We supply university and company labs that teach robots to handle things by guiding them by hand and by learning from touch.
They need a six-axis research robotic arm for the table top, which one person can carry from bench to bench.

1. Volume and cost: 1,200 a year. It is a mid-priced product; cost matters, but not ahead of feel and accuracy.
2. Payload: 2 kg at the tool face, held without time limit 0.5 m out from the shoulder's axis with the elbow raised, and lifted briefly at full reach.
3. Reach: at least 650 mm from the shoulder's axis to the tool face.
4. Touch: software must know the force at every joint, and a person must be able to push every joint by hand.
5. Speed: at least 300°/s at every joint.
6. Turn: at least 300° at the base and at the tool.
7. Accuracy: back to a taught point within 1 mm, with no homing move after switching on.
8. Mass: 6 kg, without tool and supply.
9. Supply: 48 V DC, 290 W, from an outside unit; commands come over USB.
10. Stop: a button must cut the power of all joints with no software in the way. The arm must not then fall freely, and must rest safely when folded with the power off.
11. Mounting: four M6 screws on a 100 mm square. The foot, with its sockets, must fit a 150 mm square.
12. Tools: our tools have a 17 mm pilot, and take either six M4 threads on a 27 mm circle or four on a 38 mm circle. They need 48 V at about 1 A, and CAN, at the wrist. No cable may hang outside the arm on the way there.
13. Surroundings: a dry indoor lab. No ingress rating is needed.

## Design

**What 2 kg asks of each joint**

At 0.5 m the payload puts 2 × 9.81 × 0.5 = 9.8 N m on the shoulder. The links add an estimated 8 to 12.7 N m, most with the hand down at the table, so J2 must hold 18 to 22.5 N m. At full stretch I estimate 29 N m, for short lifts only. The elbow, J3, needs up to an estimated 11.7 N m. At J5, 102 mm behind the tool face, the payload makes 2 × 9.81 × 0.102 = 2.0 N m. J1's axis is upright, so it needs torque only to accelerate; it gets J2's drive so that there is one large drive to build.

**Feeling force through the gears**

Force can be read by a torque sensor behind a high reduction, or from motor current behind a low one. At 100:1 the rotor's inertia would feel (100 / 13.75)² = 53 times heavier to the hand than at the ratio chosen here. Direct drive feels best, but a 72 × 17 mm stator gives 1.7 N m, and 22 N m would take 13 of them. I choose low-ratio planetary gears and read the current.

**Fitting 13.75:1 inside a motor**

The large drive is only 44 mm long behind its output bearing, because most of its gearing lies in the stator's 54 mm bore. With a motor constant of about 0.3 N m/√W, holding 20 N m at 9:1 would cost (20 / 9 / 0.3)² = 55 W of heat; at 13.75:1 it costs 24 W. A plain stage of that ratio with a 12-tooth sun needs a ring of 153 teeth, 61 mm across at module 0.4, which doesn't fit. So the planets are stepped: a 54-tooth wheel meets the sun, and an 18-tooth pinion of module 0.8 meets a 51-tooth ring, 40.8 mm across.

The motor's 1.7 and 3.2 N m become 22 rated and 40 N m peak after losses. At peak each planet loads the sun with 3.2 / (3 × 0.0024) = 444 N, so sun and planets are case-hardened 16MnCr5. The stator is bonded to an aluminium seat that leads its heat to the housing.

**One small motor for four joints**

J4, J5 and J6 use a 43 × 10 mm stator and a 10:1 stage: 3 N m rated, 7 peak. J3 needs four times that. The large motor weighs 337 g against 128 g, and its 72 mm stator doesn't fit a 60 mm arm. J3 therefore takes the small motor with a second stage of 4.57:1, 45.7:1 in all, for 12 N m rated and 27 peak. It is the slowest joint, at 400°/s, and I expect it to be the hardest to push.

**Links held from both sides**

Shoulder, elbow and wrist are forks: the drive's crossed roller bearing on one side, a hollow idler bearing on the other. A one-sided joint is lighter, but its single 5 mm wide bearing would take all the twist. Across the shoulder the bearings are 57 mm apart, so J1's peak of 40 N m loads them with only 700 N. J1 has a second bearing, 50 × 65 × 7, 20 mm above the first; there J2's peak of 40 N m makes 2.0 kN, against ratings of 2.1 and 6.1 kN, so the lower one has hardly any reserve: its static safety must be worked out, and a larger one fitted if that falls short.

The upper arm is an extruded 6063 tube, 60 × 60 with a 1.3 mm wall. Ribs thicken its sides to 6 mm where M4 threads go. J4's drive sits at the elbow, and turns the wrist through an 18 mm tube, which keeps its weight back. J4, J5 and J6 cross in one point, which keeps the arm's mathematics simple.

**A harness that never shows**

Gears fill J1's axis, so the 4 mm harness lies round it as a flat coil of about four turns, which opens and closes. Where it flexes, its tightest radius is 30 mm, 7.5 cable diameters. A slip ring would turn without end, but nobody asks for that, and it would put sliding contacts in the CAN line. Beyond J2 a 2.8 mm bundle passes through the hollow idlers and winds round the roll tube. It ends at J6's driver, where a limiter of about 1 A feeds a socket in the wrist.

**Knowing the angle, and stopping**

The gears have an estimated 0.2° of play or more, which is 2.5 mm at 717 mm. So each output has its own absolute encoder: one step of 14 bits is 0.022°, or 0.28 mm there. This also does away with homing.

The button's two contacts hold on two transistors in series in the drives' rail. A third then shorts that rail, and the motors brake themselves. Brakes would hold the arm, and J2 and J3 at least must have them, though it is already too heavy: closed by springs, and held open only from the rail that the button cuts, or by a hand lever. The drives of J2 and J3 are full, and must lengthen to take them. Metal stops end J1 to J5, and the folded arm rests on those of J2 and J3.

**Making 1,200 a year**

- Housings and most of the frame are turned or milled from 6061, with mating seats bored in one chucking where the shape allows; cheek and fork plates, output flanges and rotor hubs are 7075.
- Tube and forearm beam are extrusions, cut and milled.
- Gears are hobbed, ring gears broached, and planet pins ground from 100Cr6.
- The outer shells and elbow caps are moulded in ABS, with walls of about 2 mm and draft.
- The shoulder drum's skin is a strip of 1 mm ABS sheet, scored and bent warm.
- Motors, bearings, encoders, sockets and screws are bought.

**Putting it together**

Each drive is built from its output backward, calibrated and left open. J1 goes on the base plate, the drum over it, then the neck; J1's screws are tightened only when the neck has lined up both bearings. Shoulder, upper arm and forearm follow. The driven fork plates are dowelled; the idler plates find their place from their bearings. The harness is threaded before its plugs are fitted, and the drivers are covered after that. Only J4's board can be reached by taking off covers alone; at the other joints a structural piece must come off first.

**Check against the brief**

1. Volume: the processes suit it. Cost: not costed; the parts must be priced before release.
2. Payload: narrowly missed, by estimate. J2's 22 N m covers 0.5 m with the hand raised, but with the hand at the table the estimate is 22.5. Both large stators must grow from 17 to 20 mm, and their drives with them, for 22 × 20 / 17 = 25.9 N m, with the peak kept at 40. That leaves 15% for J3's brake and for errors in the estimate. Full reach needs 29 of 40 N m peak, so briefly only. J3's 12 N m is just 3% above its estimated 11.7, so not shown to be enough: the forearm must be weighed, and J3's stator lengthened if the reserve proves no larger. J5's 3 N m allows the load's centre at most 50 mm ahead of the tool face, less the wrist's own share.
3. Reach: met, 717 mm against 650.
4. Touch: to be tested; J3's friction is the doubt, and if it hides a light push, J3 needs a torque sensor.
5. Speed: met without load, as the slowest joint makes 400°/s; with 2 kg to be tested.
6. Turn: met, 330° at both against 300°. J6 has no metal stop, so software must guard a tool's lead.
7. Accuracy: 1 mm to be tested; no homing, met.
8. Mass: missed; the estimate is 6.6 kg. Brakes, longer stators and covers for the shoulder's hubs add to it, and I see no cheap way back to 6: may it weigh more?
9. Supply: 48 V and USB met. Holding 22 N m takes J2 about 28 W, but its peak at 300°/s takes 3.2 × 13.75 × 5.24 + (3.2 / 0.3)² = 344 W, so the drivers must cap the arm's draw at 290 W; the draw in fast moves is to be tested.
10. Stop: the cut needs no software, met. No free fall: missed until the brakes are in. Without them the arm is free for about 0.1 s and then sinks, with J2 at an estimated 2 rad/s, or 1.4 m/s at the stretched tool, enough to hurt a hand; how far it drops before they grip is to be tested. Folded rest: met, on the stops 2° and 0.5° past the fold.
11. Mounting: met, four M6 holes on a 100 mm square, and 124 × 131 mm with sockets, within 150.
12. Tools: 17 mm pilot, M4 threads on 27 and 38 mm circles, CAN and hidden harness met; the 1 A limit is to be tested.
13. Surroundings: met. Greased gaps seal the outputs without rubbing, but keep out no water.

Three further risks: the shoulder drum may reach an estimated 63 °C when J2 holds its full rating, the large sun's teeth rely on three planets sharing the load, and the shoulder's idler plate, held by friction, may slip a little at J1's full peak. The teeth's stress under uneven sharing must be worked out, and the plate pinned once its bearing has placed it. Bare metal at 63 °C burns within seconds, and the arm tube passes 3 mm from the drum's. So the drum has a bonded ABS skin 1 mm thick, on which a burn takes an estimated half minute, and which leaves 2 mm to the tube; how warm skin and motor then get is to be tested. The hubs at the drum's sides and its foot on the neck carry the same heat, and must be covered too. The cheek plates pass 0.5 mm from the hubs, so the room for that has to be found when J2's drive lengthens.

The model that follows still lacks the brakes, the longer stators, the covers for hubs and foot, the idler plate's pins and the cap on power. I won't release it before all five are in and tested; the mass waits for your answer.

design.py (build123d, millimetres) builds the pieces and their assembly, and ends with product, the parts list, where each made piece names the folder of its shop programs. Its other words: bodies: what moves as one, the first standing still; joins: how the copies of a body hold; joints: a tree, each at 0 in the pose drawn; flexible: thin and springy; stops: copies that meet at the end of a range; couples: gears, screws, belts and cables; cables: drawn only; order: each copy with the way it comes from, and how far; show: about six seconds of the product at work; stands: false if it is held, hung or bolted down; mounted: what a wall, door or bench holds; yearly: how many are made in a year; spec: the ratings, loads, sizes and flows of such a product; drives: what moves each axis; tools: tool points with their payload; tolerances: datums, sizes and fits that matter, by piece. Part 1 of 4:

FILE: design.py
"""Six-axis force-controlled research arm: six planetary drives, an aluminium frame and moulded covers."""

import math
from collections import defaultdict
from types import SimpleNamespace

from build123d import *


# ---- Axes ----
SHOULDER_Z = 151
UPPER_ARM, TUBE_W = 342, 20  # J3 from J2, along and across the arm tube
OFFSET, FOREARM, WRIST = 75, 265, 102  # J4's axis above J3; J5 ahead of J3; tool face ahead of J5
LEAN = 42  # of the arm tube above the table; the forearm is level

# ---- Fits and threads ----
SLIP, PRESS, BOND, LEAD = 0.04, 0.02, 0.04, 0.3  # pilot play, interference, glue gap, lead-in chamfer
SHRINK, SEAT_FIT, KNURL_FIT = 0.08, 0.01, 0.05  # interference of large rings that go in warm, of ball bearings, and of a knurl's blank
FLOAT, TUBE_FLOAT = 0.3, 0.8  # end play at a support bearing, and at the one that lies beyond the arm tube's raw width: the drive's own bearing sets the link's place
RUN, NIP = 0.03, 0.08  # a planet's play on its pin; each ring of an output bearing has so much less room than its width, which may be 0.075 under size
PIN_PLAY = 0.03  # at the free end of a planet pin or a dowel, so that all pins of a pattern go in at once
SEAT_SWELL = 0.05  # a stator seat is turned so much smaller, as its ring gear swells it
PITCH = {2: 0.4, 2.5: 0.45, 3: 0.5, 4: 0.7, 5: 0.8}  # ISO 261 coarse
CLEAR = {2: 2.4, 2.5: 2.9, 3: 3.4, 4: 4.5, 5: 5.5, 6: 6.6}  # ISO 273 medium
CAP_HEAD = {2: 3.8, 2.5: 4.5, 3: 5.5, 4: 7, 5: 8.5}  # ISO 4762
COUNTERBORE = {2.5: 5, 3: 6, 4: 7.5}
HEX_KEY = {2: 1.5, 2.5: 2, 3: 2.5, 4: 3, 5: 4}
SINK = 2.24  # ISO 10642 head, in diameters
PLANETS, BACKLASH, PRESSURE_ANGLE, OVERRUN = 3, 0.02, 20, 0.5  # a sun's teeth run on behind its planets
MAGNET_D, MAGNET_H, LEAD_HOLE, LOCK_HOLE = 4, 2.5, 5, 3.05
OUTPUT_HOLLOW, PILOT_DEPTH, PLANET_HOLES, PIN_STAND = 12, 2.5, (6.3, 3), 2.5
GROOVE_D, GROOVE_DEPTH, LEAD_Z, LEAD_NOTCH, LEAD_WINDOW = 10.4, 0.7, -1.2, (-5, 1.5), 7.5  # ways for the encoders' and the large motors' leads
SEAL_GAP, SEAL_ROOM, SEAL_LAND = 0.2, 0.4, 0.7  # a narrow gap full of grease shuts each output, and doesn't rub
SHIELD_H, SHIELD_GAP = 1, 0.3  # a shield round each carrier keeps the grease from the motor
STOP_PLAY = 0.4  # at each side of a stop lug in its slot
TRUNK_D, TRUNK_BEND = 4, 12.2  # the harness as far as J2, and its radius where it lies still
POWER_CORE, TOOL_CORE, CAN_PAIR, HARNESS_D, HARNESS_BEND = 1.2, 0.9, 1.4, 2.8, 5.2  # beyond J2 it is a bundle of cores with no jacket
TIE, TIE_HEAD, TIE_BAR, TIE_HOLE, TIE_ROOM = (1.8, 0.8), (3.1, 2.4, 2.8), 1, (3, 2.4), 8  # a cable tie, the bar that it goes round, the holes beside that, and room for its head
BOARD_GAP, LOOP_STEP, PLUG_WINDOW = 2.1, 30, 12  # a shield stands so far behind a driver, and keeps the service loop off it

# ---- Drives: z = 0 is the housing's front face, the output looks to +z and the cables leave at +x; a shaft is its steps, (d, end) ----
LARGE = SimpleNamespace(
    module=0.4, sun=12, planet=54, shift=0.3, planet_z=-17.2, planet_h=8.4, planet_bore=8.99, axle=5, pin=5, rear_pin=4,  # N6 and h5 for the needle bearings HK0508
    pinion=(0.8, 18, 0.3), pinion_h=16.4, spline_d=15.6, needles=8, collar=(7, 1.5),  # a stepped planet: its wheel meshes with the sun, and its pinion (module, teeth, shift) with the ring
    bearing=(40, 51, 5), bearing_z=2, seal=44, face=14.5, flange_d=43, flange_z=-0.6, screw=4, screw_r=10.5,
    ring=51, ring_addendum=0.75, ring_d=48, ring_z=-8.3, ring_h=7.5, seat_bore=49.6, seat_z=-24.5, seat_flange_d=75, seat_flange_z=-1, seat_screw_r=33, shield_d=51, shield_z=-23,
    carrier_d=36, carrier_z=-23.4, carrier_h=6, shaft=[(5, -23.4), (4.55, -29.5), (4, -35)], knurl=4.55, relief=(4.2, 2.65),  # the knurl rises to 4.8, so the front bearing passes it
    front_bearing=(5, 11, 5), rear_bearing=(4, 9, 4), rear_bearing_z=-33.5, flat_r=17.5, flat_z=9,
    stator_d=72, stator_bore=54, stack_z=-22, stack=17, turns=2.5, slots=24, poles=28,
    rotor_d=80, yoke_bore=76.6, rotor_z=-27, rotor_h=22, bore=82, bolt_r=44.5, bolts=6,
    plate_d=96, plate_z=-32, plate_h=3.5, length=42, board_d=70, board_z=-39.5, board_h=1.6, board_screw=2.5, board_screw_r=31.5,
    encoder=(43, 45.2, 2), encoder_z=-0.4, lead_angle=30, window=42,
    sockets=((27.5, 0), (14, -60)), motor_pads=(25.5, 40), pad_pitch=4.4, pad_hole=1.75, encoder_socket=(25, 76), loop_r=(26.5, 21), tie_angle=-30, notch=17)
SMALL = SimpleNamespace(
    module=0.4, sun=12, planet=48, ring=108, ring_addendum=0.9, shift=0.3, planet_z=-14.7, planet_h=5, planet_bore=7, axle=4.98, pin=4,  # H7 and f7 for an ISO 2795 bush
    bearing=(30, 41, 5), bearing_z=-6.5, seal=34, face=1, flange_d=33, flange_z=-9.5, screw=3, screw_r=12,
    ring_z=-15.5, ring_h=8, washer_h=1, carrier_d=31, carrier_z=-16.4, carrier_h=1.5, carrier_bore=14, shaft=[(4.55, -21.5), (4, -34.5)], knurl=4.55,
    front_bearing=(4, 13, 5), rear_bearing=(4, 9, 4),
    stator_d=43, stator_bore=16, stack_z=-31.5, stack=10, turns=2, slots=18, poles=20,
    rotor_d=49, yoke_bore=46.6, rotor_z=-31.8, rotor_h=13.5, d=56, bore=51, bolt_r=23.5, bolts=6,
    cup_d=52, cup_z=-34, cup_bore=42, length=45, cover_h=2, board_d=41, board_z=-39, board_h=1.2, board_screw=2, board_screw_r=18,
    encoder=(33, 35, 1.8), encoder_z=-9.4, notch=13, lock_angle=215, lock_z=-41.5, side_screw_y=9, side_screw_z=-3.25,
    sockets=((18, 0), (9.7, 77)), motor_pads=(12.5, 180), pad_pitch=3.6, encoder_socket=(18, -105), loop_r=(15.5, 15.5), tie_angle=-38)
SECOND = SimpleNamespace(  # the elbow's second stage, in front of the small drive's own
    module=0.5, sun=21, planet=27, ring=75, ring_addendum=0.9, shift=0, planet_z=-16.7, planet_h=7, planet_bore=SMALL.planet_bore, axle=SMALL.axle, pin=SMALL.pin,
    length=13, teeth_z=(3.5, 10.8), carrier_z=-18.4, carrier_h=SMALL.carrier_h, web_z=-22.5, web_h=3, pilot=6)
COVER_SCREWS, COVER_NOTCH, COVER_FLAT, BARREL_NOTCH, BOARD_SCREWS = (-30, 30, 180), (7, 3), 19.3, 10, (120, 210, 300)
READER, ENCODER_PLUG = (2.8, 5, 1.8), (9, 5)  # the output encoder's reader, and room for its socket
IDLER, SLEEVE_H = (15, 24, 5), 6  # bearing 6802 of the elbow and the wrist, and the sleeve in the stub that it runs on
IDLER_COVER_H, IDLER_HUB_D, IDLER_HUB_H, IDLER_BORE, IDLER_RECESS = 3, 30, 4.5, 11, 2

# ---- Base ----
PLATE, PLATE_H, PLATE_R, BOLT_SQUARE = 124, 8, 12, 100  # four M6 on a 100 square
BASE_R, BASE_CONE_Z, BASE_TOP_R, BASE_TOP, BASE_WALL, BASE_FLARE = 58, 72, 41, 88, 2.2, 3.2
BASE_FOOT_R, BASE_FOOT_Z, BASE_PILOT_R, BASE_PILOT_Z, BASE_SCREW_R = 50, (17.5, 29), 51.5, 6.5, 54.5
WELL_D, WELL_Z = 81, 2  # room for the interface board
INTERFACE, INTERFACE_HOLES, INTERFACE_Z = (56, 56, 1.6), (48, 48), 3.5
INTERFACE_SOCKETS = {"supply": (19, 16.5), "host": (19, -16.9), "J1": (-6, -18), "J2": (19, 0)}  # their mouths, which look to +x
BOX_HALF, BOX_TOP, BOX_BEVEL, BOX_WALL, WINDOW_HALF, WINDOW_TOP = 33, 50, 8, 3, 24, 39
BOX_RELIEF = 35  # the drum's flare ends so many degrees each side of the box
BOX_SCREWS = [(57.5, y, 0) for y in (-28.5, 28.5)]
SOCKET_Y, SOCKET_Z, SOCKET_HOLE = 12, 18, 12.2
J1_WAIST_R, J1_FLANGE_H = 44, 12
J1_Z, J1_ROOF = 58, 8.5
STOP_STEP, FINGER_R, LUG_ANGLE, FINGER_ANGLE = (39, 4), 40.6, 10, 14  # a lug at +x on a step of J1's housing stops it 168 degrees each way
STOP_Z, TABLE_Z, TABLE_R, TABLE_HUB_R, SKIRT_WALL = 9.3, 10.6, 47.5, 28, 1  # the stop arm is the table on which the harness coils
COIL_TURNS, COIL_R, COIL_ROOM, COIL_ENDS = 4, (53.3, 30.2), 4.8, (38, 14)  # the coil with J1 in the middle: radii and angles of its outer and inner end
LEDGE_R, LEDGE_Z, CEILING_R, LEDGE_NOTCH = 49, (65, 67.3), 33.5, (12, 7)  # the drum's ledge and ceiling keep the coil flat
CLIP_X, CLIP_Y, CLIP_Z, CLIP_PAD = 47, 6, 50, (19, 56)  # the clip on the coil's fixed end, and its pad on J1's housing
SUPPORT, SUPPORT_Z = (50, 65, 7), 79  # bearing 6810
BRIGHT_RING = (61, 78)

# ---- Shoulder ----
NECK, NECK_R, NECK_TOP, NECK_DISC_D, NECK_DISC_Z = 42, 4, 100, 60, 90
TONGUE, TONGUE_H, TONGUE_HOLLOW, NECK_FLOOR = (34, 26), 17, (26, 18, 9), 78
TONGUE_CUT, FLANK_BAND = (TONGUE[0] + PRESS, TONGUE[1] - SLIP), 0.012  # the tongue as milled, and how far each flank of it and of its pocket may stray
NECK_SCREW_X, NECK_SCREW_Z = 11.5, 95
NECK_CABLE_Y, NECK_CABLE_D, NECK_GROOVE, GUARD, GUARD_TAIL, GUARD_HOLE = 16.5, 6.5, 4.7, (4.1, 5), 5, 4.85
DRUM_D, DRUM_BLEND = 100, 6
DRUM_SKIN = SimpleNamespace(thick=1, half=149)  # plastic, round the warm drum; half its angle, as it is open toward the neck
DRUM_SEAM = SimpleNamespace(width=0.4, depth=0.2, half=143, run_out=16)  # the fine line round the skin's middle
DRUM_POCKET, HUB_NOTCH_Z, HUB_SKIN = 28, 4.6, 2.5
HUB_R, HUB_TOP_R, HUB_H, HUB_RIM, HUB_SEAT = 49, 33, 14, 2.5, 2
HUB_POCKET_R, HUB_POCKET_FLOOR, HUB_SPOKE = (36.5, 46.5), 3.5, [(34, 8.5), (41, 4.8), (48, 9)]  # the pockets end in points
SHOULDER_STOP = SimpleNamespace(r=27.7, width=7, depth=5, angle=-100, half=10, ends=(-2, 183))  # a lug on the cheek plate, a slot in the hub
SHOULDER_IDLER, SHOULDER_BORE, WIDE_SLEEVE_H = (30, 42, 7), 24, 9  # bearing 6806
HUB_LIP_Z, HUB_LIP_D = (5.5, 6.5), 38  # the idler hub's lip, on the driver's side of that bearing

# ---- Upper arm: x along the tube from J2, z across it ----
TUBE, TUBE_WALL, TUBE_START, TUBE_KEEL_R, TUBE_TOP_R = 60, 1.3, 53, 12, 6
RIB_Y, RIB_W, RIB_Z = 24, 7, (20, 37)
RIB_MILLED_Y, TONGUE_PLAY, RAW_PLAY = 24.5, 0.05, 0.5  # the ribs are milled for the elbow seat's tongue, which keeps clear of what stays as extruded
CHEEK_Y, CHEEK_PLATE_H, PIN_ANGLE = 35.5, 4, 70
CHEEK_PLATE = [(-25, 1.5, 6), (26.5, 42, 6), (124, 42, 3), (58, -15, 8), (0, -20, 12), (-17, -15, 6)]
CHEEK_EAR = [(6, -34, 10), (-17, -34, 8)]  # of the driven plate, under its stop lug
CHEEK_DOWELS, DOWEL, DOWEL_LENGTH = [(73, RIB_Z[0]), (112, RIB_Z[1])], 4, 10
CHEEK_SCREWS = [(62, RIB_Z[0]), (86, RIB_Z[0]), (62, RIB_Z[1]), (102, RIB_Z[1])]
CHEEK_WINDOW = [(20, 12, 4), (48, 12, 4), (48, 27, 4), (30, 25, 4)]
CHEEK_PEGS, PEG_D = [(30, 33), (15, -13)], 4
ARM_CABLE_Z, ARM_CABLE_SLOT, CHEEK_TIE = 5, 7, 35
SEAT_D, SEAT_Y, SEAT_TONGUE, SEAT_TURN = 60, 32.5, 58, 30
SEAT_SCREWS = [(x, z) for x in (290, 304) for z in RIB_Z]
ELBOW_STOP = SimpleNamespace(r=25.2, width=6, depth=4.5, angle=90, half=12, ends=(-0.5, 193))  # a lug on the fork plate, a slot in the seat
SHELL_SCREW_X, SHELL_SCREW_Y, SHELL_SCREW_Z, SHELL_THREAD = 297, 19, 51.6, 8
SHELL_BOSS_D, SHELL_BOSS_HOLE = 8.6, 9.5  # the shell's rear bosses pass through the tube's wall and stand on the tongue
SHELL_STAY_X, SHELL_STAY_DEPTH, STAY_HOLE, STAY_WAY = 66, 5.5, 2.4, 5  # a screw from inside the tube holds the shell's front
WALL, DRAFT, BEVEL = 2, 1, 1.2  # of the mouldings
SHELL_EDGE, SHELL_SIDE, SHELL_CREASE, SHELL_CROWN = (32.6, 13), (32.2, 47.5), (30.2, 51.5), 56.5  # y, z
SHELL_END = [(296, 13), (304, 21), (305, 47), (310, 57)]
CHEEK = [(-50, -14.5, 7), (39, 57), (150, 57), (63, -18, 12), (20, -46, 6), (-22, -46, 6), (-45, -28, 9)]
CHEEK_BASE, CHEEK_FACE, CHEEK_FLAT, CHEEK_HEM = 30.3, 45, (-21, 31), (39.5, -50)
CHEEK_RECESS = [(18, 4, 3), (25, -7, 3), (63, -7, 3), (101, 29, 3), (48, 29, 3)]
CHEEK_RECESS_DEPTH, CHEEK_RAMP = 2.5, 20
LOUVRES = [[(38, 17), (56, 17), (66, 25), (47.5, 25)], [(23.5, 3), (40, 3), (49.5, 11), (32, 11)]]

# ---- Forearm: x and z from J3; round pieces are measured forward along J4's axis ----
FORK_Y, FORK_H, FORK_R, FORK_TOP = 33.5, 4, 33.5, 54
FORK_FRONT, FORK_REAR, FORK_THROAT, FORK_NAPE = (-76, FORK_TOP), (4, FORK_TOP), (-99, 83), (-46, 106)
FORK_SCREWS, FORK_DOWELS = [(x, 46) for x in (-56, -38, -20)], [(x, 46) for x in (-47, -9)]
FORK_SEAT, FORK_COUNTERBORE = 1.7, 8  # under the plates' button heads
FORK_CABLE_X, FORK_CABLE_SLOT, FORK_TIE = -7, 6.5, 19
BLOCK_Z, BLOCK_FLOOR, BLOCK_ROOM, BLOCK_RAIL, BLOCK_HORN, BLOCK_WALL, BLOCK_BORE = 38, 40.5, 24, 70, 77, 6, 8
BLOCK_POCKET, BLOCK_POCKET_Y = [(-54, 51, 3.2), (-54, 70, 3.2), (-83, 70, 3.2), (-69, 51, 3.2)], 23.5
J4_FACE = 45
KEYHOLE, KEYHOLE_D, KEYHOLE_Z, KEYHOLE_TILT = 19, 7, 44.5, 8  # the harness passes under J4's face
BEAM = (56, 219)
BEAM_BADGE, BADGE_DEPTH = [(191, 1), (204, 1), (204, -9)], 0.8  # the sunk triangle in each flank
BEAM_PANEL = [(86, -25), (86, 1, 5.2), (187, 1, 5.2), (195, -5, 5.2), (195, -25)]  # sunk behind the triangle, and open to the keel
BEAM_HALF, BEAM_TOP, BEAM_SIDE, BEAM_KEEL, BEAM_KEEL_HALF, CHANNEL_R = 28, 8, 4, -16, 10, 13
BEAM_SCREWS = [(s, y) for s in (61, 72) for y in (-19.5, 19.5)]
COVER_HOLES = [(s, y) for s in (113, 153, 184) for y in (-19, 19)]
COVER_SEAT, HOOD_HOLE = 3, 12.5
BEAM_POCKETS, BEAM_POCKET_W, BEAM_POCKET_Z = [(79, 107), (119, 147), (159, 178)], 8, 2
HOOD_TAB_W, HOOD_TAB_R, HOOD_TAB_Y = 10, 27.6, 40.2  # a tab under each cap holds the shell's skirt
COLLAR_SCREWS, COLLAR_THREAD = [(y, 3.5) for y in (-20.5, 20.5)], 11
HOOD_R, HOOD_Y, HOOD_WALL = 30.5, 40.6, 2.3
LOBE_R, LOBE = 29.5, [(-58, 35, 5), (-46, 48.5, 5), (-17, 48.5, 5)]
LOBE_POCKET = [(-35, 9, 1.6), (-53.5, 36, 2), (-44, 44.5, 2), (-18, 44.5, 2), (-11, 39, 2), (-11, 9)]
LOBE_RIBS, LOBE_RIB_W, LOBE_RAMP = [((-49, 39), (-29.5, 10)), ((-37, 39), (-23, 18))], 5.4, 7  # two louvres, level across their tips
CAP_FACE, CAP_RING_R, DOME_R, DOME_Y, CAP_SCREW_X, CAP_SCREW_Y = 41.8, 27, 24.5, 46.5, 19, 39.6
COLLAR_D, COLLAR_FACE, COLLAR_FLOOR, COLLAR_TAIL, COLLAR_TAIL_R, COLLAR_RIM = 64, 236, 230, 196, 19.5, 2
COLLAR_BEARING = (20, 32, 7)  # bearing 6804
ROLL_TUBE, ROLL_WALL, ROLL_ENDS, ROLL_PINS, PLUG, CROSS_PIN = 18, 2, (52, 204), (63, 194), 20, 3
ROLL_GAP = 0.5  # at each sawn end of the roll tube: its pins place it, not the plugs' shoulders
ROLL_STOP_R, ROLL_RANGE, STOP_SLOT, STOP_PIN_DEPTH = 26.8, 165, 3.5, 4.5

# ---- Wrist: x and z from the point where J4, J5 and J6 cross ----
J5_FACE, J6_FACE = 24, 82
YOKE_D, YOKE_NOSE, EAR_HALF, EAR_Z = 52, 249, 16, -28
YOKE_SLOT, KEYWAY_FLOOR = 5.5, 5.2
BRIDGE_HALF, BRIDGE_Z, BRIDGE_TOP, BRIDGE_BEVEL, BRIDGE_SCREW_Y = 19, 29, 35, 2.5, 12
WRIST_LUG_R, WRIST_LUG_HALF, WRIST_LUG_H, WRIST_STOP = (21.5, 27.5), 12, 7.5, 96  # the lug on J5's barrel stops the bridge
PANEL_HALF, PANEL_H, PANEL_DEPTH = 19, 10, 0.5  # the sunk panel in each side of J5's barrel; half its angle
RING_D, RING_H, RING_BEVEL, RING_SEAT, RING_THREAD = 57, 7, 1, 3.8, 6.5
STRAP_Z, STRAP_H, STRAP_HALF, STRAP_END, LUG_H, LUG_TOP, WRIST_CAP_H = -29.5, 3.5, 17, 47, 4, -16, 2
WRIST_CAP_SCREWS = [(12, y) for y in (-19, 19)]
STRAP_SLOT, STRAP_TIE, STRAP_BAR_Z, STRAP_ACCESS = 4.5, -18.3, -31.1, 6.2  # the harness's way and its tie; holes through which J5's cover is screwed on
FLANGE_FLATS, FLANGE_H, FLANGE_BORE, FLANGE_SEAT, FLANGE_THREAD = 44, 10, 17, 5.5, 3.5
FLANGE_DISC, FLANGE_SCALLOP = (52, 2.5), (25.5, 6)  # behind the hexagon; a scallop lets the key through to each screw of the ring
TOOL_HOLES = [(27, 6, 30, 6), (38, 4, 15, 8)]  # M4: circle, count, first angle, depth
TOOL_SOCKET, TOOL_SOCKET_X = (7.4, 7, 3.5), -39.2  # in the strap's edge

# ---- GX12 panel sockets ----
SUPPLY_PINS, HOST_PINS = (4, 1), (7, 0.8)  # count and diameter; they differ, so the 48 V plug can't enter the host's socket
CIRCULAR_GX_PC = 5.4  # pins' circle
CIRCULAR_GX_THREAD = 12  # thread, pitch 1 mm
CIRCULAR_GX_FRONT = 9.5  # from the panel's back to the front end
CIRCULAR_GX_FLANGE = 15  # flange diameter
CIRCULAR_GX_FT = 2  # flange thickness
CIRCULAR_GX_REAR = 12  # diameter behind the flange
CIRCULAR_GX_BACK = 6.5  # from the panel's back to the insert's end
CIRCULAR_GX_CUP = 3.5  # length of the solder cups
CIRCULAR_GX_L = 19.5  # length overall
CIRCULAR_GX_INSIDE = 9.6  # bore for the plug
CIRCULAR_GX_NUT = 14  # nut across flats
CIRCULAR_GX_NUTT = 2  # nut thickness

# ---- Nylon P-clip for the 4 mm harness ----
P_CLIP_W, P_CLIP_T, P_CLIP_BEND, P_CLIP_GAP = 10, 1.2, 1, 0.2  # the band, the radius of its upper leg's bend, and the gap that the screw closes
P_CLIP_HOLE, P_CLIP_HX, P_CLIP_END = 4.4, 10, 15  # the screw's hole; from the cable's axis to the screw and to the legs' end


# ---- Drawing aids ----
X, Y, Z = Vector(1, 0, 0), Vector(0, 1, 0), Vector(0, 0, 1)
FROM_FLOOR = (Align.CENTER, Align.CENTER, Align.MIN)


def polar(r, angle):
    return r * math.cos(math.radians(angle)), r * math.sin(math.radians(angle))


def spaced(count, first=0):
    return [first + 360 * k / count for k in range(count)]


def facing(way, points):
    """Places whose z looks the given way."""
    return [Plane(origin=p, z_dir=way).location for p in points]


def circle_of(r, angles, z, way=Z):
    return facing(way, [(*polar(r, a), z) for a in angles])


def radial(r, angle, z):
    return facing(Vector(polar(1, angle)), [(*polar(r, angle), z)])


def on_side(hand, y, points):
    """Places on the left (-1) or right (1) face of a link, looking outward."""
    return facing(Y * hand, [(x, hand * y, z) for x, z in points])


def side(y):
    """Sketch plane with the link's x and z; it looks to -y."""
    return Plane.XZ.offset(-y)


def outline(points):
    """A face through corners (x, y) or (x, y, radius)."""
    face = Face(Wire.make_polygon([p[:2] for p in points]))
    for x, y, radius in (p for p in points if len(p) == 3 and p[2]):
        face = face.fillet_2d(radius, [face.vertices().sort_by_distance((x, y, 0))[0]])
    return face if face.normal_at().Z > 0 else -face


def inset(points, by):
    """The corners of an outline that lies so far inside another."""
    turn = math.copysign(1, sum(a[0] * b[1] - a[1] * b[0] for a, b in zip(points, points[1:] + points[:1])))
    moved = []
    for a, b, c in zip(points[-1:] + points[:-1], points, points[1:] + points[:1]):
        n, m = (Z.cross((Vector(q[:2]) - Vector(p[:2])).normalized()) * turn for p, q in ((a, b), (b, c)))
        corner = Vector(b[:2]) + (n + m) * (by / (1 + n.dot(m)))
        moved.append((corner.X, corner.Y, *(max(r - by, 1) for r in b[2:])))
    return moved


def mirrored(half):
    """A section that is symmetric about its second axis."""
    return half + [(-p[0], *p[1:]) for p in reversed(half)]


def tangent(point, r, hand):
    """Where a line from the point touches a circle about the origin."""
    return polar(r, math.degrees(math.atan2(point[1], point[0]) + hand * math.acos(r / math.hypot(*point[:2]))))


def turned(points, mode=Mode.ADD):
    """Revolves a section about z; a corner is (r, z), (r, z, chamfer) or (r, z, 0, radius)."""
    corners = []
    for a, b, c in zip(points[-1:] + points[:-1], points, points[1:] + points[:1]):
        if len(b) == 3:
            corners += [tuple(Vector(b[:2]) + (Vector(p[:2]) - Vector(b[:2])).normalized() * b[2])[:2] for p in (a, c)]
        else:
            corners.append((*b[:2], *b[3:]))
    revolve(Plane.XZ * outline(corners), Axis.Z, mode=mode)


def cut_round(section):
    add(Solid.revolve(Plane.XZ * outline([(0, section[0][1]), *section, (0, section[-1][1])]), 360, Axis.Z), mode=Mode.SUBTRACT)


def drilled(d, depth, lead=0):
    cut_round([(d / 2 + lead, 0), (d / 2, -lead), (d / 2, -depth)] if lead else [(d / 2, 0), (d / 2, -depth)])


def tapped(size, depth):
    """A blind thread, drilled three pitches deeper."""
    core = (size - PITCH[size]) / 2
    cut_round([(size / 2, 0), (size / 2, -depth), (core, -depth), (core, -depth - 3 * PITCH[size])])


def reamed(d, depth, lead=0):
    """A blind hole for a pin, drilled a little deeper."""
    core = round(d) / 2 - 0.1
    cut_round([(d / 2 + lead, 0)] * bool(lead) + [(d / 2, -lead), (d / 2, -depth), (core, -depth), (core, -depth - 0.6)])


def counterbored(size, depth, above):
    """A clearance hole under a cap screw's seat, and room for its head above."""
    cut_round([(COUNTERBORE[size] / 2, above), (COUNTERBORE[size] / 2, 0), (CLEAR[size] / 2, 0), (CLEAR[size] / 2, -depth)])


def countersunk(size, depth, above=0):
    head, shank = SINK * size / 2, CLEAR[size] / 2
    cut_round([(head, above)] * bool(above) + [(head, 0), (shank, shank - head), (shank, -depth)])


def curved_slot(r, width, middle, half):
    """A round-ended face on a circle about the origin."""
    return SlotArc(Edge.make_three_point_arc(*(polar(r, middle + a) for a in (-half, 0, half))), width, mode=Mode.PRIVATE)


def curved_pockets(r, width, angles, half, start, end):
    """Pockets on a circle about z."""
    with BuildSketch(Plane.XY.offset(start)) as pockets:
        for angle in angles:
            add(curved_slot(r, width, angle, half))
    extrude(pockets.sketch, abs(end - start), dir=Z * (end - start), mode=Mode.SUBTRACT)


def stop_lug(stop, y, gap):
    """The lug on a left plate's inner face, which stands this gap off the housing. Its ends have the slot's radius, and bear on their whole width."""
    with BuildSketch(side(y)) as lug:
        add(curved_slot(stop.r, stop.width, stop.angle, stop.half))
        Circle(stop.r + stop.width / 2 - STOP_PLAY, mode=Mode.INTERSECT)
        Circle(stop.r - stop.width / 2 + STOP_PLAY, mode=Mode.SUBTRACT)
    extrude(lug.sketch, gap + stop.depth - FLOAT, dir=Y)


def stop_slot(stop, folded, way, face):
    """The slot in a housing's face; the lug stands at the first angle when the arm is folded, and runs this way."""
    half = stop.half + (stop.ends[1] - stop.ends[0]) / 2
    curved_pockets(stop.r, stop.width, [folded + way * sum(stop.ends) / 2], half, face, face - stop.depth)


def sector(r, middle, angle):
    return outline([(0, 0), polar(2 * r, middle - angle / 2), polar(2 * r, middle + angle / 2)]) & Face(Wire.make_circle(r))


def gear_outline(module, teeth, shift, thicker=-BACKLASH, addendum=1, dedendum=1.25, rounded=0.2):
    """Involute teeth, the first one on +x; so much of the depth, in modules, is a round root."""
    angle, pitch = math.radians(PRESSURE_ANGLE), module * teeth / 2
    base, tip, root = pitch * math.cos(angle), pitch + module * (addendum + shift), pitch - module * (dedendum - shift)
    involute = lambda a: math.tan(a) - a
    half = lambda r: math.degrees((math.pi * module / 2 + 2 * shift * module * math.tan(angle) + thicker) / 2 / pitch + involute(angle) - involute(math.acos(min(base / r, 1))))
    heel = root + rounded * module
    foot, edges = max(base, heel), []
    for at in spaced(teeth):
        spot = lambda r, hand: polar(r, at + hand * half(r))
        for hand in (-1, 1):
            edges.append(Edge.make_three_point_arc(spot(foot, hand), spot((foot + tip) / 2, hand), spot(tip, hand)))
            if heel < foot:
                edges.append(Edge.make_line(spot(heel, hand), spot(foot, hand)))
        edges.append(Edge.make_three_point_arc(spot(tip, -1), polar(tip, at), spot(tip, 1)))
        edges.append(Edge.make_three_point_arc(spot(heel, 1), polar(root, at + 180 / teeth), polar(heel, at + 360 / teeth - half(heel))))
    face = Face(Wire(edges))
    return face if face.normal_at().Z > 0 else -face


def outer_gear(stage):
    """Module, teeth and shift of what runs in the ring gear: a stepped planet's pinion, or the planet itself."""
    return getattr(stage, "pinion", (stage.module, stage.planet, -stage.shift))


def ring_gaps(stage):
    """What the broach takes out of a ring gear."""
    module, _, shift = outer_gear(stage)
    return gear_outline(module, stage.ring, shift, BACKLASH, 1.25, stage.ring_addendum, 0)


def orbit(stage):
    return stage.module * (stage.sun + stage.planet) / 2


def ratio(stage):
    return 1 + stage.ring / stage.sun * stage.planet / outer_gear(stage)[1]


# ---- Standard and bought parts ----
def hex_socket(flats, top, depth):
    extrude(Plane.XY.offset(top) * outline([polar(flats / math.sqrt(3), a) for a in spaced(6)]), -depth, mode=Mode.SUBTRACT)


def shank(d, length):
    return [(0, -length), (d / 2, -length, 0.12 * d)]


def make_cap_screw(d, length):
    with BuildPart() as screw:
        turned([*shank(d, length), (d / 2, 0), (CAP_HEAD[d] / 2, 0), (CAP_HEAD[d] / 2, d, 0.1 * d), (0, d)])
        hex_socket(HEX_KEY[d], d, 0.55 * d)
    return screw.part


def make_countersunk_screw(d, length):
    with BuildPart() as screw:
        turned([*shank(d, length), (d / 2, (1 - SINK) * d / 2), (SINK * d / 2, 0), (0, 0)])
        hex_socket({2.5: 1.5, 3: 2, 4: 2.5}[d], 0, 0.44 * d)
    return screw.part


def make_button_screw(d, length):
    with BuildPart() as screw:
        turned([*shank(d, length), (d / 2, 0), (0.95 * d, 0), (0.95 * d, 0.55 * d, 0, 0.45 * d), (0, 0.55 * d)])
        hex_socket({2.5: 1.5, 3: 2, 4: 2.5}[d], 0.55 * d, 0.35 * d)
    return screw.part


def make_tapping_screw(d, length, head, high):
    with BuildPart() as screw:
        turned([(0, -length), (0.3, -length), (d / 2, 0.8 * d - length), (d / 2, 0), (head / 2, 0), (head / 2, high, 0, 0.45 * high), (0, high)])
        with BuildSketch(Plane.XY.offset(high)):
            Rectangle(d, 0.7)
            Rectangle(0.7, d)
        extrude(amount=-0.6 * high, mode=Mode.SUBTRACT)
    return screw.part


def make_set_screw(d=3, length=6):
    with BuildPart() as screw:
        turned([*shank(d, length), (d / 2, 0, 0.2), (0, 0)])
        hex_socket(d / 2, 0, 2)
    return screw.part


def make_pin(d, length):
    with BuildPart() as pin:
        turned([(0, 0), (d / 2, 0, 0.1 * d), (d / 2, length, 0.1 * d), (0, length)])
    return pin.part


def make_sleeve(bore, d, length):
    with BuildPart() as sleeve:
        turned([(bore / 2, 0), (d / 2, 0, 0.15), (d / 2, length, 0.15), (bore / 2, length)])
    return sleeve.part


def make_bush(stage):
    """ISO 2795: it is sold oversize, and closes to H7 in the planet."""
    return make_sleeve(stage.axle + RUN, stage.planet_bore + PRESS, stage.planet_h)


def make_bearing_ring(size, outer, share=0.32):
    """One ring of a bearing; the outer one takes in the rolling row, and the seals of a ball bearing"""
    bore, d, width = size
    seam, edge = (bore + share * (d - bore)) / 2 + 0.15 * outer, d / 2 if outer else bore / 2
    with BuildPart() as ring:
        turned([(edge, 0, 0.2), (seam, 0), (seam, width), (edge, width, 0.2)])
    return ring.part


def make_roller_ring(size, outer):
    return make_bearing_ring(size, outer, 0.46)


def make_stator(drive):
    """Laminated core of an outer-rotor motor with a coil on each tooth."""
    tip, back = drive.stator_d / 2, drive.stator_bore / 2 + drive.stator_d / 12 * drive.stator_bore / drive.stator_d / 2 + 1.5
    coil = 2 * math.pi * back / drive.slots - 0.4
    with BuildPart() as stator:
        turned([(drive.stator_bore / 2, 0), (tip, 0), (tip, drive.stack), (drive.stator_bore / 2, drive.stack)])
        with PolarLocations(tip, drive.slots, 180 / drive.slots):
            Box(2 * (tip - back) - 1, 1, drive.stack, align=FROM_FLOOR, mode=Mode.SUBTRACT)
        with Locations((0, 0, -drive.turns)), PolarLocations((tip - 1 + back) / 2, drive.slots):
            Box(tip - 1 - back, coil, drive.stack + 2 * drive.turns, align=FROM_FLOOR)
    return stator.part


def make_rotor(drive):
    """Steel yoke ring with the magnets bonded inside."""
    face = drive.stator_d / 2 + 0.4
    with BuildPart() as rotor:
        with BuildSketch(Plane.XY.offset(drive.stack_z - drive.rotor_z)):
            Circle(drive.rotor_d / 2)
            Circle(face, mode=Mode.SUBTRACT)
            with PolarLocations(face, drive.poles):
                Rectangle(6, 1.2, mode=Mode.SUBTRACT)
        extrude(amount=drive.stack)
        turned([(drive.yoke_bore / 2, 0), (drive.rotor_d / 2, 0), (drive.rotor_d / 2, drive.rotor_h), (drive.yoke_bore / 2, drive.rotor_h)])
    return rotor.part


def make_encoder_reader():
    """Hall reader on a flexible lead."""
    with BuildPart() as reader:
        Box(*READER, align=(Align.MIN, Align.CENTER, Align.MAX))
    return reader.part


NECK_CABLE_Z = J1_Z + LARGE.face + NECK_GROOVE / 2


def make_cable_guard():
    """Rubber tube on the harness, bent as it lies in the neck. The neck's screws clamp its tail on the stop arm, and the shoulder drum squeezes its end."""
    with BuildPart() as guard:
        with BuildLine(side(NECK_CABLE_Y)) as way:
            FilletPolyline((TRUNK_BEND + GUARD_TAIL, NECK_CABLE_Z), (0, NECK_CABLE_Z), (0, NECK_TOP + 3), radius=TRUNK_BEND)
        with BuildSketch(Plane(origin=(TRUNK_BEND + GUARD_TAIL, NECK_CABLE_Y, NECK_CABLE_Z), z_dir=-X)):
            Circle(GUARD[1] / 2)
            Circle(GUARD[0] / 2, mode=Mode.SUBTRACT)
        sweep(path=way.line)
    return guard.part


def make_cable_clip():
    """It lies on z = 0, with the harness along y and its legs toward +x."""
    r, bend = (TRUNK_D + P_CLIP_T) / 2, P_CLIP_BEND + P_CLIP_T / 2
    axis, leg = r + P_CLIP_T / 2, 1.5 * P_CLIP_T + P_CLIP_GAP
    fall = math.degrees(math.asin((axis - leg - bend) / (r + bend)))
    knee = polar(r + bend, fall)[0]
    with BuildPart() as clip:
        with BuildLine(Plane.XZ) as band:
            Line((P_CLIP_END, P_CLIP_T / 2), (0, P_CLIP_T / 2))
            CenterArc((0, axis), r, -90, -270 - fall)
            CenterArc((knee, leg + bend), bend, 180 - fall, 90 + fall)
            Line((knee, leg), (P_CLIP_END, leg))
        with BuildSketch(Plane(origin=(P_CLIP_END, 0, P_CLIP_T / 2), x_dir=Y, z_dir=-X)):
            Rectangle(P_CLIP_W, P_CLIP_T)
        sweep(path=band.line)
        with Locations((P_CLIP_HX, 0)):
            Cylinder(P_CLIP_HOLE / 2, P_CLIP_W, mode=Mode.SUBTRACT)
        fillet(clip.edges().filter_by(Axis.Z).group_by(Axis.X)[-1], 0.4 * P_CLIP_W)
    return clip.part


def make_cable_tie():
    """Drawn tight round a bar under z = 0 and the harness on it, which runs along x."""
    wide, thick = TIE
    inside = mirrored([(HARNESS_D / 2, -TIE_BAR, 0.1), (HARNESS_D / 2, HARNESS_D, 1.2)])
    with BuildPart() as tie:
        with BuildSketch(Plane.YZ):
            add(outline(inset(inside, -thick)))
            add(outline(inside), mode=Mode.SUBTRACT)
        extrude(amount=wide / 2, both=True)
        with Locations((0, HARNESS_D / 2, 0)):
            Box(*TIE_HEAD, align=(Align.CENTER, Align.MIN, Align.MIN))
    return tie.part


def make_tool_socket():
    """It stands on z = 0, and its mouth looks to +y."""
    wide, deep, high = TOOL_SOCKET
    with BuildPart() as socket:
        Box(wide, deep, high, align=(Align.CENTER, Align.MAX, Align.MIN))
        with Locations((0, 0, high / 2)):
            Box(wide - 1.2, deep / 2, high - 1.2, align=(Align.CENTER, Align.MAX, Align.CENTER), mode=Mode.SUBTRACT)
    return socket.part


def make_circular_gx_shell():
    with BuildPart() as shell:
        with BuildSketch(Plane.XY.offset(-CIRCULAR_GX_BACK)):
            Circle(CIRCULAR_GX_REAR / 2)
        extrude(amount=CIRCULAR_GX_BACK)
        with BuildSketch(Plane.XY.offset(-CIRCULAR_GX_FT)):
            Circle(CIRCULAR_GX_FLANGE / 2)
        extrude(amount=CIRCULAR_GX_FT)
        with BuildSketch():
            Circle(CIRCULAR_GX_THREAD / 2)
        extrude(amount=CIRCULAR_GX_FRONT)
        chamfer(shell.faces().sort_by(Axis.Z)[-1].edges(), 0.4)
        Cylinder(CIRCULAR_GX_INSIDE / 2, 3 * CIRCULAR_GX_L, mode=Mode.SUBTRACT)
        with Locations((0, CIRCULAR_GX_INSIDE / 2, 0)):  # the slot for the plug's key
            Box(2.2, 1.2, CIRCULAR_GX_FRONT + 1, align=(Align.CENTER, Align.CENTER, Align.MIN), mode=Mode.SUBTRACT)
    return shell.part


def circular_gx_spots(count):
    """Up to six pins stand on the circle, and a seventh in the middle."""
    outer = min(count, 6)
    return [polar(CIRCULAR_GX_PC / 2, a) for a in spaced(outer, 90 + 180 / outer)] + [(0, 0)] * (count - outer)


def make_circular_gx_insert(count, d):
    with BuildPart() as insert:
        with Locations((0, 0, -CIRCULAR_GX_BACK)):
            Cylinder(CIRCULAR_GX_INSIDE / 2 - 0.03, CIRCULAR_GX_BACK + 1, align=(Align.CENTER, Align.CENTER, Align.MIN))
        with Locations(circular_gx_spots(count)):
            Cylinder(d / 2 + 0.03, 3 * CIRCULAR_GX_L, mode=Mode.SUBTRACT)
    return insert.part


def make_circular_gx_pins(count, d):
    with BuildPart() as pins:
        with BuildSketch(Plane.XY.offset(-CIRCULAR_GX_BACK - CIRCULAR_GX_CUP)):
            with Locations(circular_gx_spots(count)):
                Circle(d / 2)
        extrude(amount=CIRCULAR_GX_L - 2)
        chamfer(pins.faces().group_by(Axis.Z)[-1].edges(), 0.2 * d)
        with BuildSketch(Plane.XY.offset(-CIRCULAR_GX_BACK - CIRCULAR_GX_CUP)):  # hollow ends for the solder
            with Locations(circular_gx_spots(count)):
                Circle(0.32 * d)
        extrude(amount=CIRCULAR_GX_CUP - 0.5, mode=Mode.SUBTRACT)
    return pins.part


def make_circular_gx_nut():
    with BuildPart() as nut:
        with BuildSketch(Plane.XY.offset(2)):
            RegularPolygon(CIRCULAR_GX_NUT / 2, 6, major_radius=False)
            Circle(CIRCULAR_GX_THREAD / 2 + 0.04, mode=Mode.SUBTRACT)
        extrude(amount=CIRCULAR_GX_NUTT)
    return nut.part


PLATE_HOLES = circle_of(LARGE.bolt_r, spaced(LARGE.bolts)[1:], LARGE.plate_z)
LEAD_SPOT, = circle_of(LARGE.bolt_r, [LARGE.lead_angle], 0)
PLANET_HOLE_SPOTS = circle_of(PLANET_HOLES[0], spaced(6, 30), SMALL.planet_h)


def output_flange(drive):
    """Front half of the planet carrier: the planet pins pass through it and drive the link."""
    r, shoulder = (drive.bearing[0] - BOND / 2) / 2, drive.flange_d / 2
    with BuildPart() as flange:
        turned([(0, drive.face), (r, drive.face, LEAD), (r, drive.bearing_z), (shoulder, drive.bearing_z), (shoulder, drive.flange_z, LEAD), (0, drive.flange_z)])
        with Locations(circle_of(orbit(drive), spaced(PLANETS), drive.flange_z, -Z)):
            drilled(drive.pin - PRESS, drive.face - drive.flange_z, LEAD)
    return flange.part


def output_flats(play=0):
    """What lies beyond the three flats that drive J1's stop arm."""
    with BuildSketch() as flats:
        with PolarLocations(LARGE.flat_r + play, PLANETS, 60):
            Rectangle(10, LARGE.bearing[0], align=(Align.MIN, Align.CENTER))
    return flats.sketch


def make_large_output():
    with BuildPart() as flange:
        add(output_flange(LARGE))
        with Locations(circle_of(LARGE.screw_r, spaced(PLANETS, 60), LARGE.face)):
            tapped(LARGE.screw, 9.5)
        with Locations((0, 0, LARGE.face)):  # an anvil goes in here, and backs the sun while its bearings and the bell are pressed on; the link shuts the hole
            drilled(OUTPUT_HOLLOW, LARGE.face - LARGE.flange_z)
        with Locations(circle_of(orbit(LARGE), spaced(PLANETS), LARGE.flange_z, -Z)):  # for the pins' collars
            drilled(LARGE.collar[0] + 0.5, LARGE.collar[1])
        with Locations(circle_of(orbit(LARGE), spaced(PLANETS), PIN_COLLAR_Z, -Z)):
            drilled(LARGE.pin - PRESS, 1, LEAD)
        extrude(Plane.XY.offset(LARGE.flat_z) * output_flats(), LARGE.face - LARGE.flat_z, mode=Mode.SUBTRACT)
    return flange.part


def make_small_output():
    height = SMALL.face - SMALL.flange_z
    with BuildPart() as flange:
        add(output_flange(SMALL))
        with Locations(circle_of(SMALL.screw_r, spaced(PLANETS, 60), SMALL.face)):
            drilled(SMALL.screw, height)
        with Locations((0, 0, SMALL.face)):
            drilled(5, height)
        with Locations(facing(-Z, [(0, 0, SMALL.flange_z)])):
            drilled(SECOND.pilot, PILOT_DEPTH)
    return flange.part


def bearing_front(drive):
    """The bearing is drawn at its full width, with half the nip in what lies on each side of it."""
    return drive.bearing_z + drive.bearing[2] - NIP / 2


def presser_r(drive):
    return drive.seal / 2 + SEAL_LAND


def bearing_seat(drive):
    """Section of an outer ring's seat, in which it is bonded and nipped, and of the lip before it, which makes the sealing gap."""
    seat, floor = (drive.bearing[1] + BOND / 2) / 2, bearing_front(drive) - NIP / 2
    return [(seat, drive.bearing_z, LEAD), (seat, floor), (presser_r(drive) + SEAL_GAP, floor, 0.2)]


def presser(drive, top):
    """Clamps the output bearing's inner ring between the flange's shoulder and the link; its rim is the inner wall of the sealing gap."""
    bore, foot, r = (drive.bearing[0] + BOND / 2) / 2, bearing_front(drive), presser_r(drive)
    with BuildPart() as ring:
        turned([(bore, foot, LEAD), (drive.seal / 2, foot), (drive.seal / 2, foot + SEAL_ROOM), (r, foot + SEAL_ROOM), (r, top + NIP / 2), (bore, top + NIP / 2)])
    return ring.part


def make_j1_presser():
    return presser(LARGE, STOP_Z)


def make_j2_presser():
    return presser(LARGE, LARGE.face)


def make_small_presser():
    return presser(SMALL, SMALL.face)


def pin_steps(stage, shoulder, top):
    """Diameter, start and end of each step of a planet pin, from the rear; its shoulders set the planet's end play."""
    rear = stage.carrier_z + stage.carrier_h
    return [(stage.pin, stage.carrier_z, rear), (stage.axle, rear, shoulder), (stage.pin, shoulder, top)]


def with_tip(steps):
    """What stands out of the output flange and drives the link is ground to a slip fit."""
    *rest, (d, start, top) = steps
    return [*rest, (d, start, top - PIN_STAND), (d - PIN_PLAY, top - PIN_STAND, top)]

PIN_COLLAR_Z = LARGE.flange_z + LARGE.collar[1]
LARGE_PIN = with_tip([(LARGE.rear_pin, LARGE.carrier_z, LARGE.carrier_z + LARGE.carrier_h), (LARGE.axle, LARGE.carrier_z + LARGE.carrier_h, LARGE.flange_z),
                      (LARGE.collar[0], LARGE.flange_z, PIN_COLLAR_Z), (LARGE.pin, PIN_COLLAR_Z, LARGE.face + PIN_STAND)])
SMALL_PIN, SECOND_PIN = (with_tip(pin_steps(stage, SMALL.flange_z, SMALL.face + PIN_STAND)) for stage in (SMALL, SECOND))
WEB_PIN = pin_steps(SMALL, SMALL.flange_z, SMALL.flange_z + SECOND.web_h)


def planet_pin(steps):
    rear, *middle, top = [(d / 2, z) for d, start, end in steps for z in (start, end)]
    with BuildPart() as pin:
        turned([(0, rear[1]), (*rear, LEAD), *middle, (*top, LEAD), (0, top[1])])
    return pin.part


def make_large_planet_pin():
    return planet_pin(LARGE_PIN)


def make_small_planet_pin():
    return planet_pin(SMALL_PIN)


def make_second_planet_pin():
    return planet_pin(SECOND_PIN)


def make_web_pin():
    return planet_pin(WEB_PIN)


def grease_shield(seat, carrier):
    with BuildPart() as ring:
        with BuildSketch():
            Circle((seat - SHIELD_GAP) / 2)
            Circle(carrier / 2 + SHIELD_GAP, mode=Mode.SUBTRACT)
        extrude(amount=SHIELD_H)
    return ring.part


def make_large_shield():
    return grease_shield(LARGE.shield_d, LARGE.carrier_d)


def make_small_shield():
    return grease_shield(SMALL.bore, SMALL.carrier_d)


def planet(stage):
    with BuildPart() as gear:
        extrude(gear_outline(stage.module, stage.planet, -stage.shift), stage.planet_h)
        with Locations((0, 0, stage.planet_h)):
            drilled(stage.planet_bore, stage.planet_h, LEAD)
    return gear.part


def pinion_spline():
    module, teeth, shift = LARGE.pinion
    return gear_outline(module, teeth, shift, BOND - BACKLASH, (LARGE.spline_d + BOND / 2) / 2 / module - teeth / 2 - shift, LARGE.ring_addendum, 0)


def make_large_planet():
    """The stepped planet's wheel. It has three teeth to each of the pinion's, so it is in time however it goes on the spline; a jig holds it so while its bond sets."""
    with BuildPart() as wheel:
        extrude(gear_outline(LARGE.module, LARGE.planet, -LARGE.shift), LARGE.planet_h)
        extrude(pinion_spline(), LARGE.planet_h, mode=Mode.SUBTRACT)
    return wheel.part


def make_planet_pinion():
    """Its teeth run on, cut down, as the spline that centres and drives the wheel."""
    r = LARGE.spline_d / 2
    with BuildPart() as pinion:
        extrude(gear_outline(*LARGE.pinion), LARGE.pinion_h)
        turned([(r - LEAD, 0), (2 * r, 0), (2 * r, LARGE.planet_h), (r, LARGE.planet_h), (r, LEAD)], Mode.SUBTRACT)
        with Locations((0, 0, LARGE.pinion_h)):
            drilled(LARGE.planet_bore, LARGE.pinion_h, LEAD)
        with Locations(facing(-Z, [(0, 0, 0)])):
            drilled(LARGE.planet_bore, 1, LEAD)
    return pinion.part


def make_small_planet():
    with BuildPart() as gear:
        add(planet(SMALL))
        with Locations(PLANET_HOLE_SPOTS):
            drilled(PLANET_HOLES[1], SMALL.planet_h)
    return gear.part


def make_second_planet():
    return planet(SECOND)


def shaft_steps(drive):
    """Diameter, start and end of each step behind the sun."""
    return [(d, start, end) for (_, start), (d, end) in zip([(0, drive.planet_z - OVERRUN), *drive.shaft], drive.shaft)]


def sun_shaft(drive):
    """The step under the rotor's hub has a straight knurl, which takes the motor's torque; it is drawn smooth"""
    root, (last, tip) = drive.planet_z - OVERRUN, drive.shaft[-1]
    with BuildPart() as shaft:
        extrude(Plane.XY.offset(root) * gear_outline(drive.module, drive.sun, drive.shift), drive.planet_h + OVERRUN)
        turned([(0, root), *((d / 2, z) for d, start, end in shaft_steps(drive) for z in (start, end + LEAD)), (last / 2 - LEAD, tip), (0, tip)])
    return shaft.part


def make_large_sun():
    """The hob runs out in a relief before the front bearing's journal."""
    (d, wide), end = LARGE.relief, LARGE.planet_z - OVERRUN
    with BuildPart() as shaft:
        add(sun_shaft(LARGE))
        turned([(d / 2, end), (d, end), (d, end - wide), (d / 2, end - wide)], Mode.SUBTRACT)
    return shaft.part


def make_small_sun():
    return sun_shaft(SMALL)


def make_second_sun():
    """Its teeth run on into the web as a spline; the pilot runs in the output flange."""
    top, r = SECOND.planet_z + SECOND.planet_h, (SECOND.pilot - SLIP) / 2
    with BuildPart() as sun:
        extrude(Plane.XY.offset(SECOND.web_z) * gear_outline(SECOND.module, SECOND.sun, 0), top - SECOND.web_z)
        turned([(0, top), (r, top), (r, top + PILOT_DEPTH, LEAD), (0, top + PILOT_DEPTH)])
    return sun.part


def web_spline():
    return gear_outline(SECOND.module, SECOND.sun, 0, BOND - BACKLASH, 1.1, 0.95, 0)


def make_second_web():
    """Carrier of the elbow's first stage."""
    with BuildPart() as web:
        Cylinder(SMALL.carrier_d / 2, SECOND.web_h, align=FROM_FLOOR)
        extrude(web_spline(), SECOND.web_h, mode=Mode.SUBTRACT)
        with Locations(circle_of(orbit(SMALL), spaced(PLANETS), SECOND.web_h)):
            drilled(SMALL.pin - PRESS, SECOND.web_h)
    return web.part


def make_small_carrier():
    with BuildPart() as carrier:
        with BuildSketch():
            Circle(SMALL.carrier_d / 2)
            Circle(SMALL.carrier_bore / 2, mode=Mode.SUBTRACT)
            with PolarLocations(orbit(SMALL), PLANETS):
                Circle((SMALL.pin - PRESS) / 2, mode=Mode.SUBTRACT)
        extrude(amount=SMALL.carrier_h)
    return carrier.part


def make_large_carrier():
    """Rear half of the carrier; it holds the rotor's front bearing."""
    r, h, seat, depth = LARGE.carrier_d / 2, LARGE.carrier_h, (LARGE.front_bearing[1] - SEAT_FIT) / 2, LARGE.front_bearing[2]
    with BuildPart() as carrier:
        turned([(seat, 0, LEAD), (r, 0, LEAD), (r, h, LEAD), (seat - 1, h), (seat - 1, depth), (seat, depth)])
        with Locations(circle_of(orbit(LARGE), spaced(PLANETS), h)):
            drilled(LARGE.rear_pin - PRESS, h)
    return carrier.part


SEAT_SCREW_SPOTS = circle_of(LARGE.seat_screw_r, spaced(LARGE.bolts), LARGE.seat_flange_z, -Z)
READER_R, READER_Z = LARGE.encoder[1] / 2 + 0.4, 0


def make_stator_seat():
    """Its flange nips the output bearing, and its tube takes the ring gear inside and the stator outside.
    It leads the stator's heat to the housing: the stator is bonded with a conductive resin, and the flange lies on thermal paste."""
    r, flange, top = (LARGE.stator_bore - BOND - SEAT_SWELL) / 2, (LARGE.seat_flange_d - 0.1) / 2, LARGE.bearing_z
    shoulder, mouth, floor, ring_top = LARGE.stack_z + LARGE.stack, LARGE.shield_d / 2, LARGE.shield_z + SHIELD_H, LARGE.ring_z + LARGE.ring_h
    with BuildPart() as seat:
        turned([(READER_R, top), (flange, top, LEAD), (flange, LARGE.seat_flange_z), (r + 0.5, LARGE.seat_flange_z), (r + 0.5, shoulder), (r, shoulder), (r, LARGE.seat_z, LEAD),
                (mouth, LARGE.seat_z, LEAD), (mouth, floor), (LARGE.seat_bore / 2, floor), (LARGE.seat_bore / 2, LARGE.ring_z),
                (LARGE.ring_d / 2, LARGE.ring_z, LEAD), (LARGE.ring_d / 2, ring_top), (READER_R, ring_top)])
        with Locations(SEAT_SCREW_SPOTS):
            countersunk(3, top - LARGE.seat_flange_z)
        for z, start in ((READER_Z, READER_R - READER[1]), (LARGE.seat_flange_z, LARGE.stator_d / 2)):  # a groove that holds the encoder's reader, and a notch for the leads
            with BuildSketch(Plane.XY.offset(z)):
                SlotArc(Edge.make_line(*(polar(reach, LARGE.lead_angle) for reach in (start, flange + READER[1]))), READER[1] + 0.1)
            extrude(amount=top - z, mode=Mode.SUBTRACT)
    return seat.part


def make_large_ring_gear():
    """It goes into the warmed stator seat on a high-strength retaining compound; the shrink fit and the bond take the drive's torque."""
    r = (LARGE.ring_d + SHRINK) / 2
    with BuildPart() as ring:
        turned([(0, 0), (r, 0, LEAD), (r, LARGE.ring_h, LEAD), (0, LARGE.ring_h)])
        extrude(ring_gaps(LARGE), LARGE.ring_h, mode=Mode.SUBTRACT, clean=False)
    return ring.part


def make_small_ring_gear():
    r = (SMALL.bore + SHRINK) / 2
    with BuildPart() as ring:
        turned([(0, 0), (r, 0, LEAD), (r, SMALL.ring_h, LEAD), (0, SMALL.ring_h)])
        extrude(ring_gaps(SMALL), SMALL.ring_h, mode=Mode.SUBTRACT, clean=False)
    return ring.part


def make_second_ring_gear():
    r, h, room, (rear, front) = (SMALL.bore + SHRINK) / 2, SECOND.length, 22, SECOND.teeth_z
    with BuildPart() as ring:
        turned([(room, 0), (r, 0, LEAD), (r, h, LEAD), (room, h), (room, front), (0, front), (0, rear), (room, rear)])
        extrude(ring_gaps(SECOND), h, mode=Mode.SUBTRACT, clean=False)
    return ring.part


def make_clamp_washer():
    """Nips the output bearing's outer ring, and carries the encoder's reader."""
    with BuildPart() as washer:
        with BuildSketch():
            Circle(SMALL.bore / 2 - 0.15)
            Circle(SMALL.bearing[1] / 2 - 1.5, mode=Mode.SUBTRACT)
            with Locations((SMALL.bore / 2, 0)):
                Rectangle(9, 4, mode=Mode.SUBTRACT)
        extrude(amount=SMALL.washer_h)
    return washer.part


def make_large_rotor_hub():
    bore, boss, spigot, z = (LARGE.knurl - KNURL_FIT) / 2, 3.4, (LARGE.yoke_bore - BOND) / 2, LARGE.rotor_z
    front = LARGE.carrier_z
    with BuildPart() as hub:
        turned([(bore, front, LEAD), (boss, front), (boss, front - 0.5), (7, front - 0.5), (7, z + 1.5), (spigot, z + 1.5, LEAD), (spigot, z),
                (LARGE.rotor_d / 2 - 0.3, z), (LARGE.rotor_d / 2 - 0.3, z - 1.5), (bore, z - 1.5)])
        with Locations(circle_of(24, spaced(6), z + 1.5)):
            drilled(18, 3)
    return hub.part


def make_small_rotor_hub():
    """Its web is shut, and its boss runs in the carrier's bore, so that no grease gets through."""
    bore, boss, spigot, z = (SMALL.knurl - KNURL_FIT) / 2, 3.2, (SMALL.yoke_bore - BOND) / 2, SMALL.rotor_z + SMALL.rotor_h
    rear, front, neck = SMALL.stack_z + SMALL.stack, SMALL.carrier_z + 1, SMALL.carrier_bore / 2 - SHIELD_GAP
    with BuildPart() as hub:
        turned([(bore, front, LEAD), (neck, front, LEAD), (neck, z + 1), (SMALL.rotor_d / 2, z + 1), (SMALL.rotor_d / 2, z), (spigot, z), (spigot, z - 1.2, LEAD),
                (spigot - 1.5, z - 1.2), (spigot - 1.5, z - 0.2), (5, z - 0.2), (5, rear + 0.5), (boss, rear + 0.5), (boss, rear), (bore, rear)])
    return hub.part


def make_rear_plate():
    """Shuts the large motor off from the driver. It has a pilot on each side, and the rotor's rear bearing is bonded in it where the shaft puts it."""
    r, pilot, seat = (LARGE.plate_d - 0.2) / 2, (LARGE.bore - SLIP) / 2, (LARGE.rear_bearing[1] + BOND / 2) / 2
    front, rear, floor = LARGE.plate_z, LARGE.plate_z - LARGE.plate_h, LARGE.rear_bearing_z - FLOAT
    top, rim = LARGE.rear_bearing_z + LARGE.rear_bearing[2], LARGE.board_screw_r
    with BuildPart() as plate:
        turned([(seat, top, LEAD), (seat + 3, top), (seat + 3, front - 1), (pilot - 2, front - 1), (pilot - 2, front + 1), (pilot, front + 1, LEAD), (pilot, front), (r, front), (r, rear),
                (pilot, rear), (pilot, rear - 1, LEAD), (rim + 3, rear - 1), (rim + 3, LARGE.board_z), (rim - 3, LARGE.board_z), (rim - 3, rear + 0.5), (seat - 1, rear + 0.5), (seat - 1, floor), (seat, floor)])
        with Locations(PLATE_HOLES):
            drilled(CLEAR[3], LARGE.plate_h)
        with Locations(circle_of(rim, BOARD_SCREWS, front + 1)):
            drilled(LARGE.board_screw, front + 1 - LARGE.board_z)
        with Locations(LEAD_SPOT * Pos(0, 0, front)):
            drilled(LEAD_HOLE, LARGE.plate_h)
    return plate.part


def make_stator_cup():
    """Seats the small stator and both rotor bearings; the driver lies in its back. It slides into the housing cold, and is turned until its key screw goes in."""
    r, tube, top, floor = (SMALL.cup_d - SLIP) / 2, (SMALL.stator_bore - BOND) / 2, SMALL.stack_z + SMALL.stack, SMALL.cup_z
    front, rear, room, step = (SMALL.front_bearing[1] - SEAT_FIT) / 2, (SMALL.rear_bearing[1] - SEAT_FIT) / 2, SMALL.cup_bore / 2, SMALL.board_screw_r - 2
    with BuildPart() as cup:
        turned([(front, top, LEAD), (tube, top, LEAD), (tube, SMALL.stack_z), (tube + 1.2, SMALL.stack_z), (tube + 1.2, floor), (r, floor, LEAD), (r, -SMALL.length),
                (room, -SMALL.length, LEAD), (room, SMALL.board_z), (step, SMALL.board_z), (step, floor - 2), (rear - 1, floor - 2), (rear - 1, floor), (rear, floor),
                (rear, top - SMALL.front_bearing[2]), (front, top - SMALL.front_bearing[2])])
        with Locations(circle_of(SMALL.bolt_r, COVER_SCREWS, -SMALL.length, -Z)):
            tapped(2.5, 7)
        with Locations(circle_of(SMALL.board_screw_r, BOARD_SCREWS, floor)):
            drilled(SMALL.board_screw, floor - SMALL.board_z)
        with Locations((*polar(*SMALL.motor_pads), floor)):  # way for the motor's leads
            drilled(LEAD_HOLE, 2)
        for angle, z, wide in ((0, floor, SMALL.notch), (SMALL.encoder_socket[1], SMALL.board_z, ENCODER_PLUG[0] + 1)):  # room for the harness's plug, and for the encoder's
            with BuildSketch(Plane.XY.offset(z)):
                with PolarLocations(r, 1, angle):
                    RectangleRounded(14, wide, 2.1)
            extrude(amount=-SMALL.length - z, mode=Mode.SUBTRACT)
        with Locations(lock_screw(r)):
            drilled(3, r - room + 0.5)
    return cup.part


def lock_screw(r, longer=0):
    return radial(r, SMALL.lock_angle, SMALL.lock_z - longer)


def small_bore(longer=0):
    """Section of the room for a small drive, from the rear to the front."""
    seat = bearing_seat(SMALL)
    return [(SMALL.cup_d / 2, SMALL.cup_z - longer), (SMALL.bore / 2, SMALL.cup_z - longer, LEAD), (SMALL.bore / 2, SMALL.bearing_z), *seat, (seat[-1][0], 0)]


def groove_spot(angle):
    return polar(SMALL.bore / 2 + GROOVE_DEPTH - GROOVE_D / 2, angle)
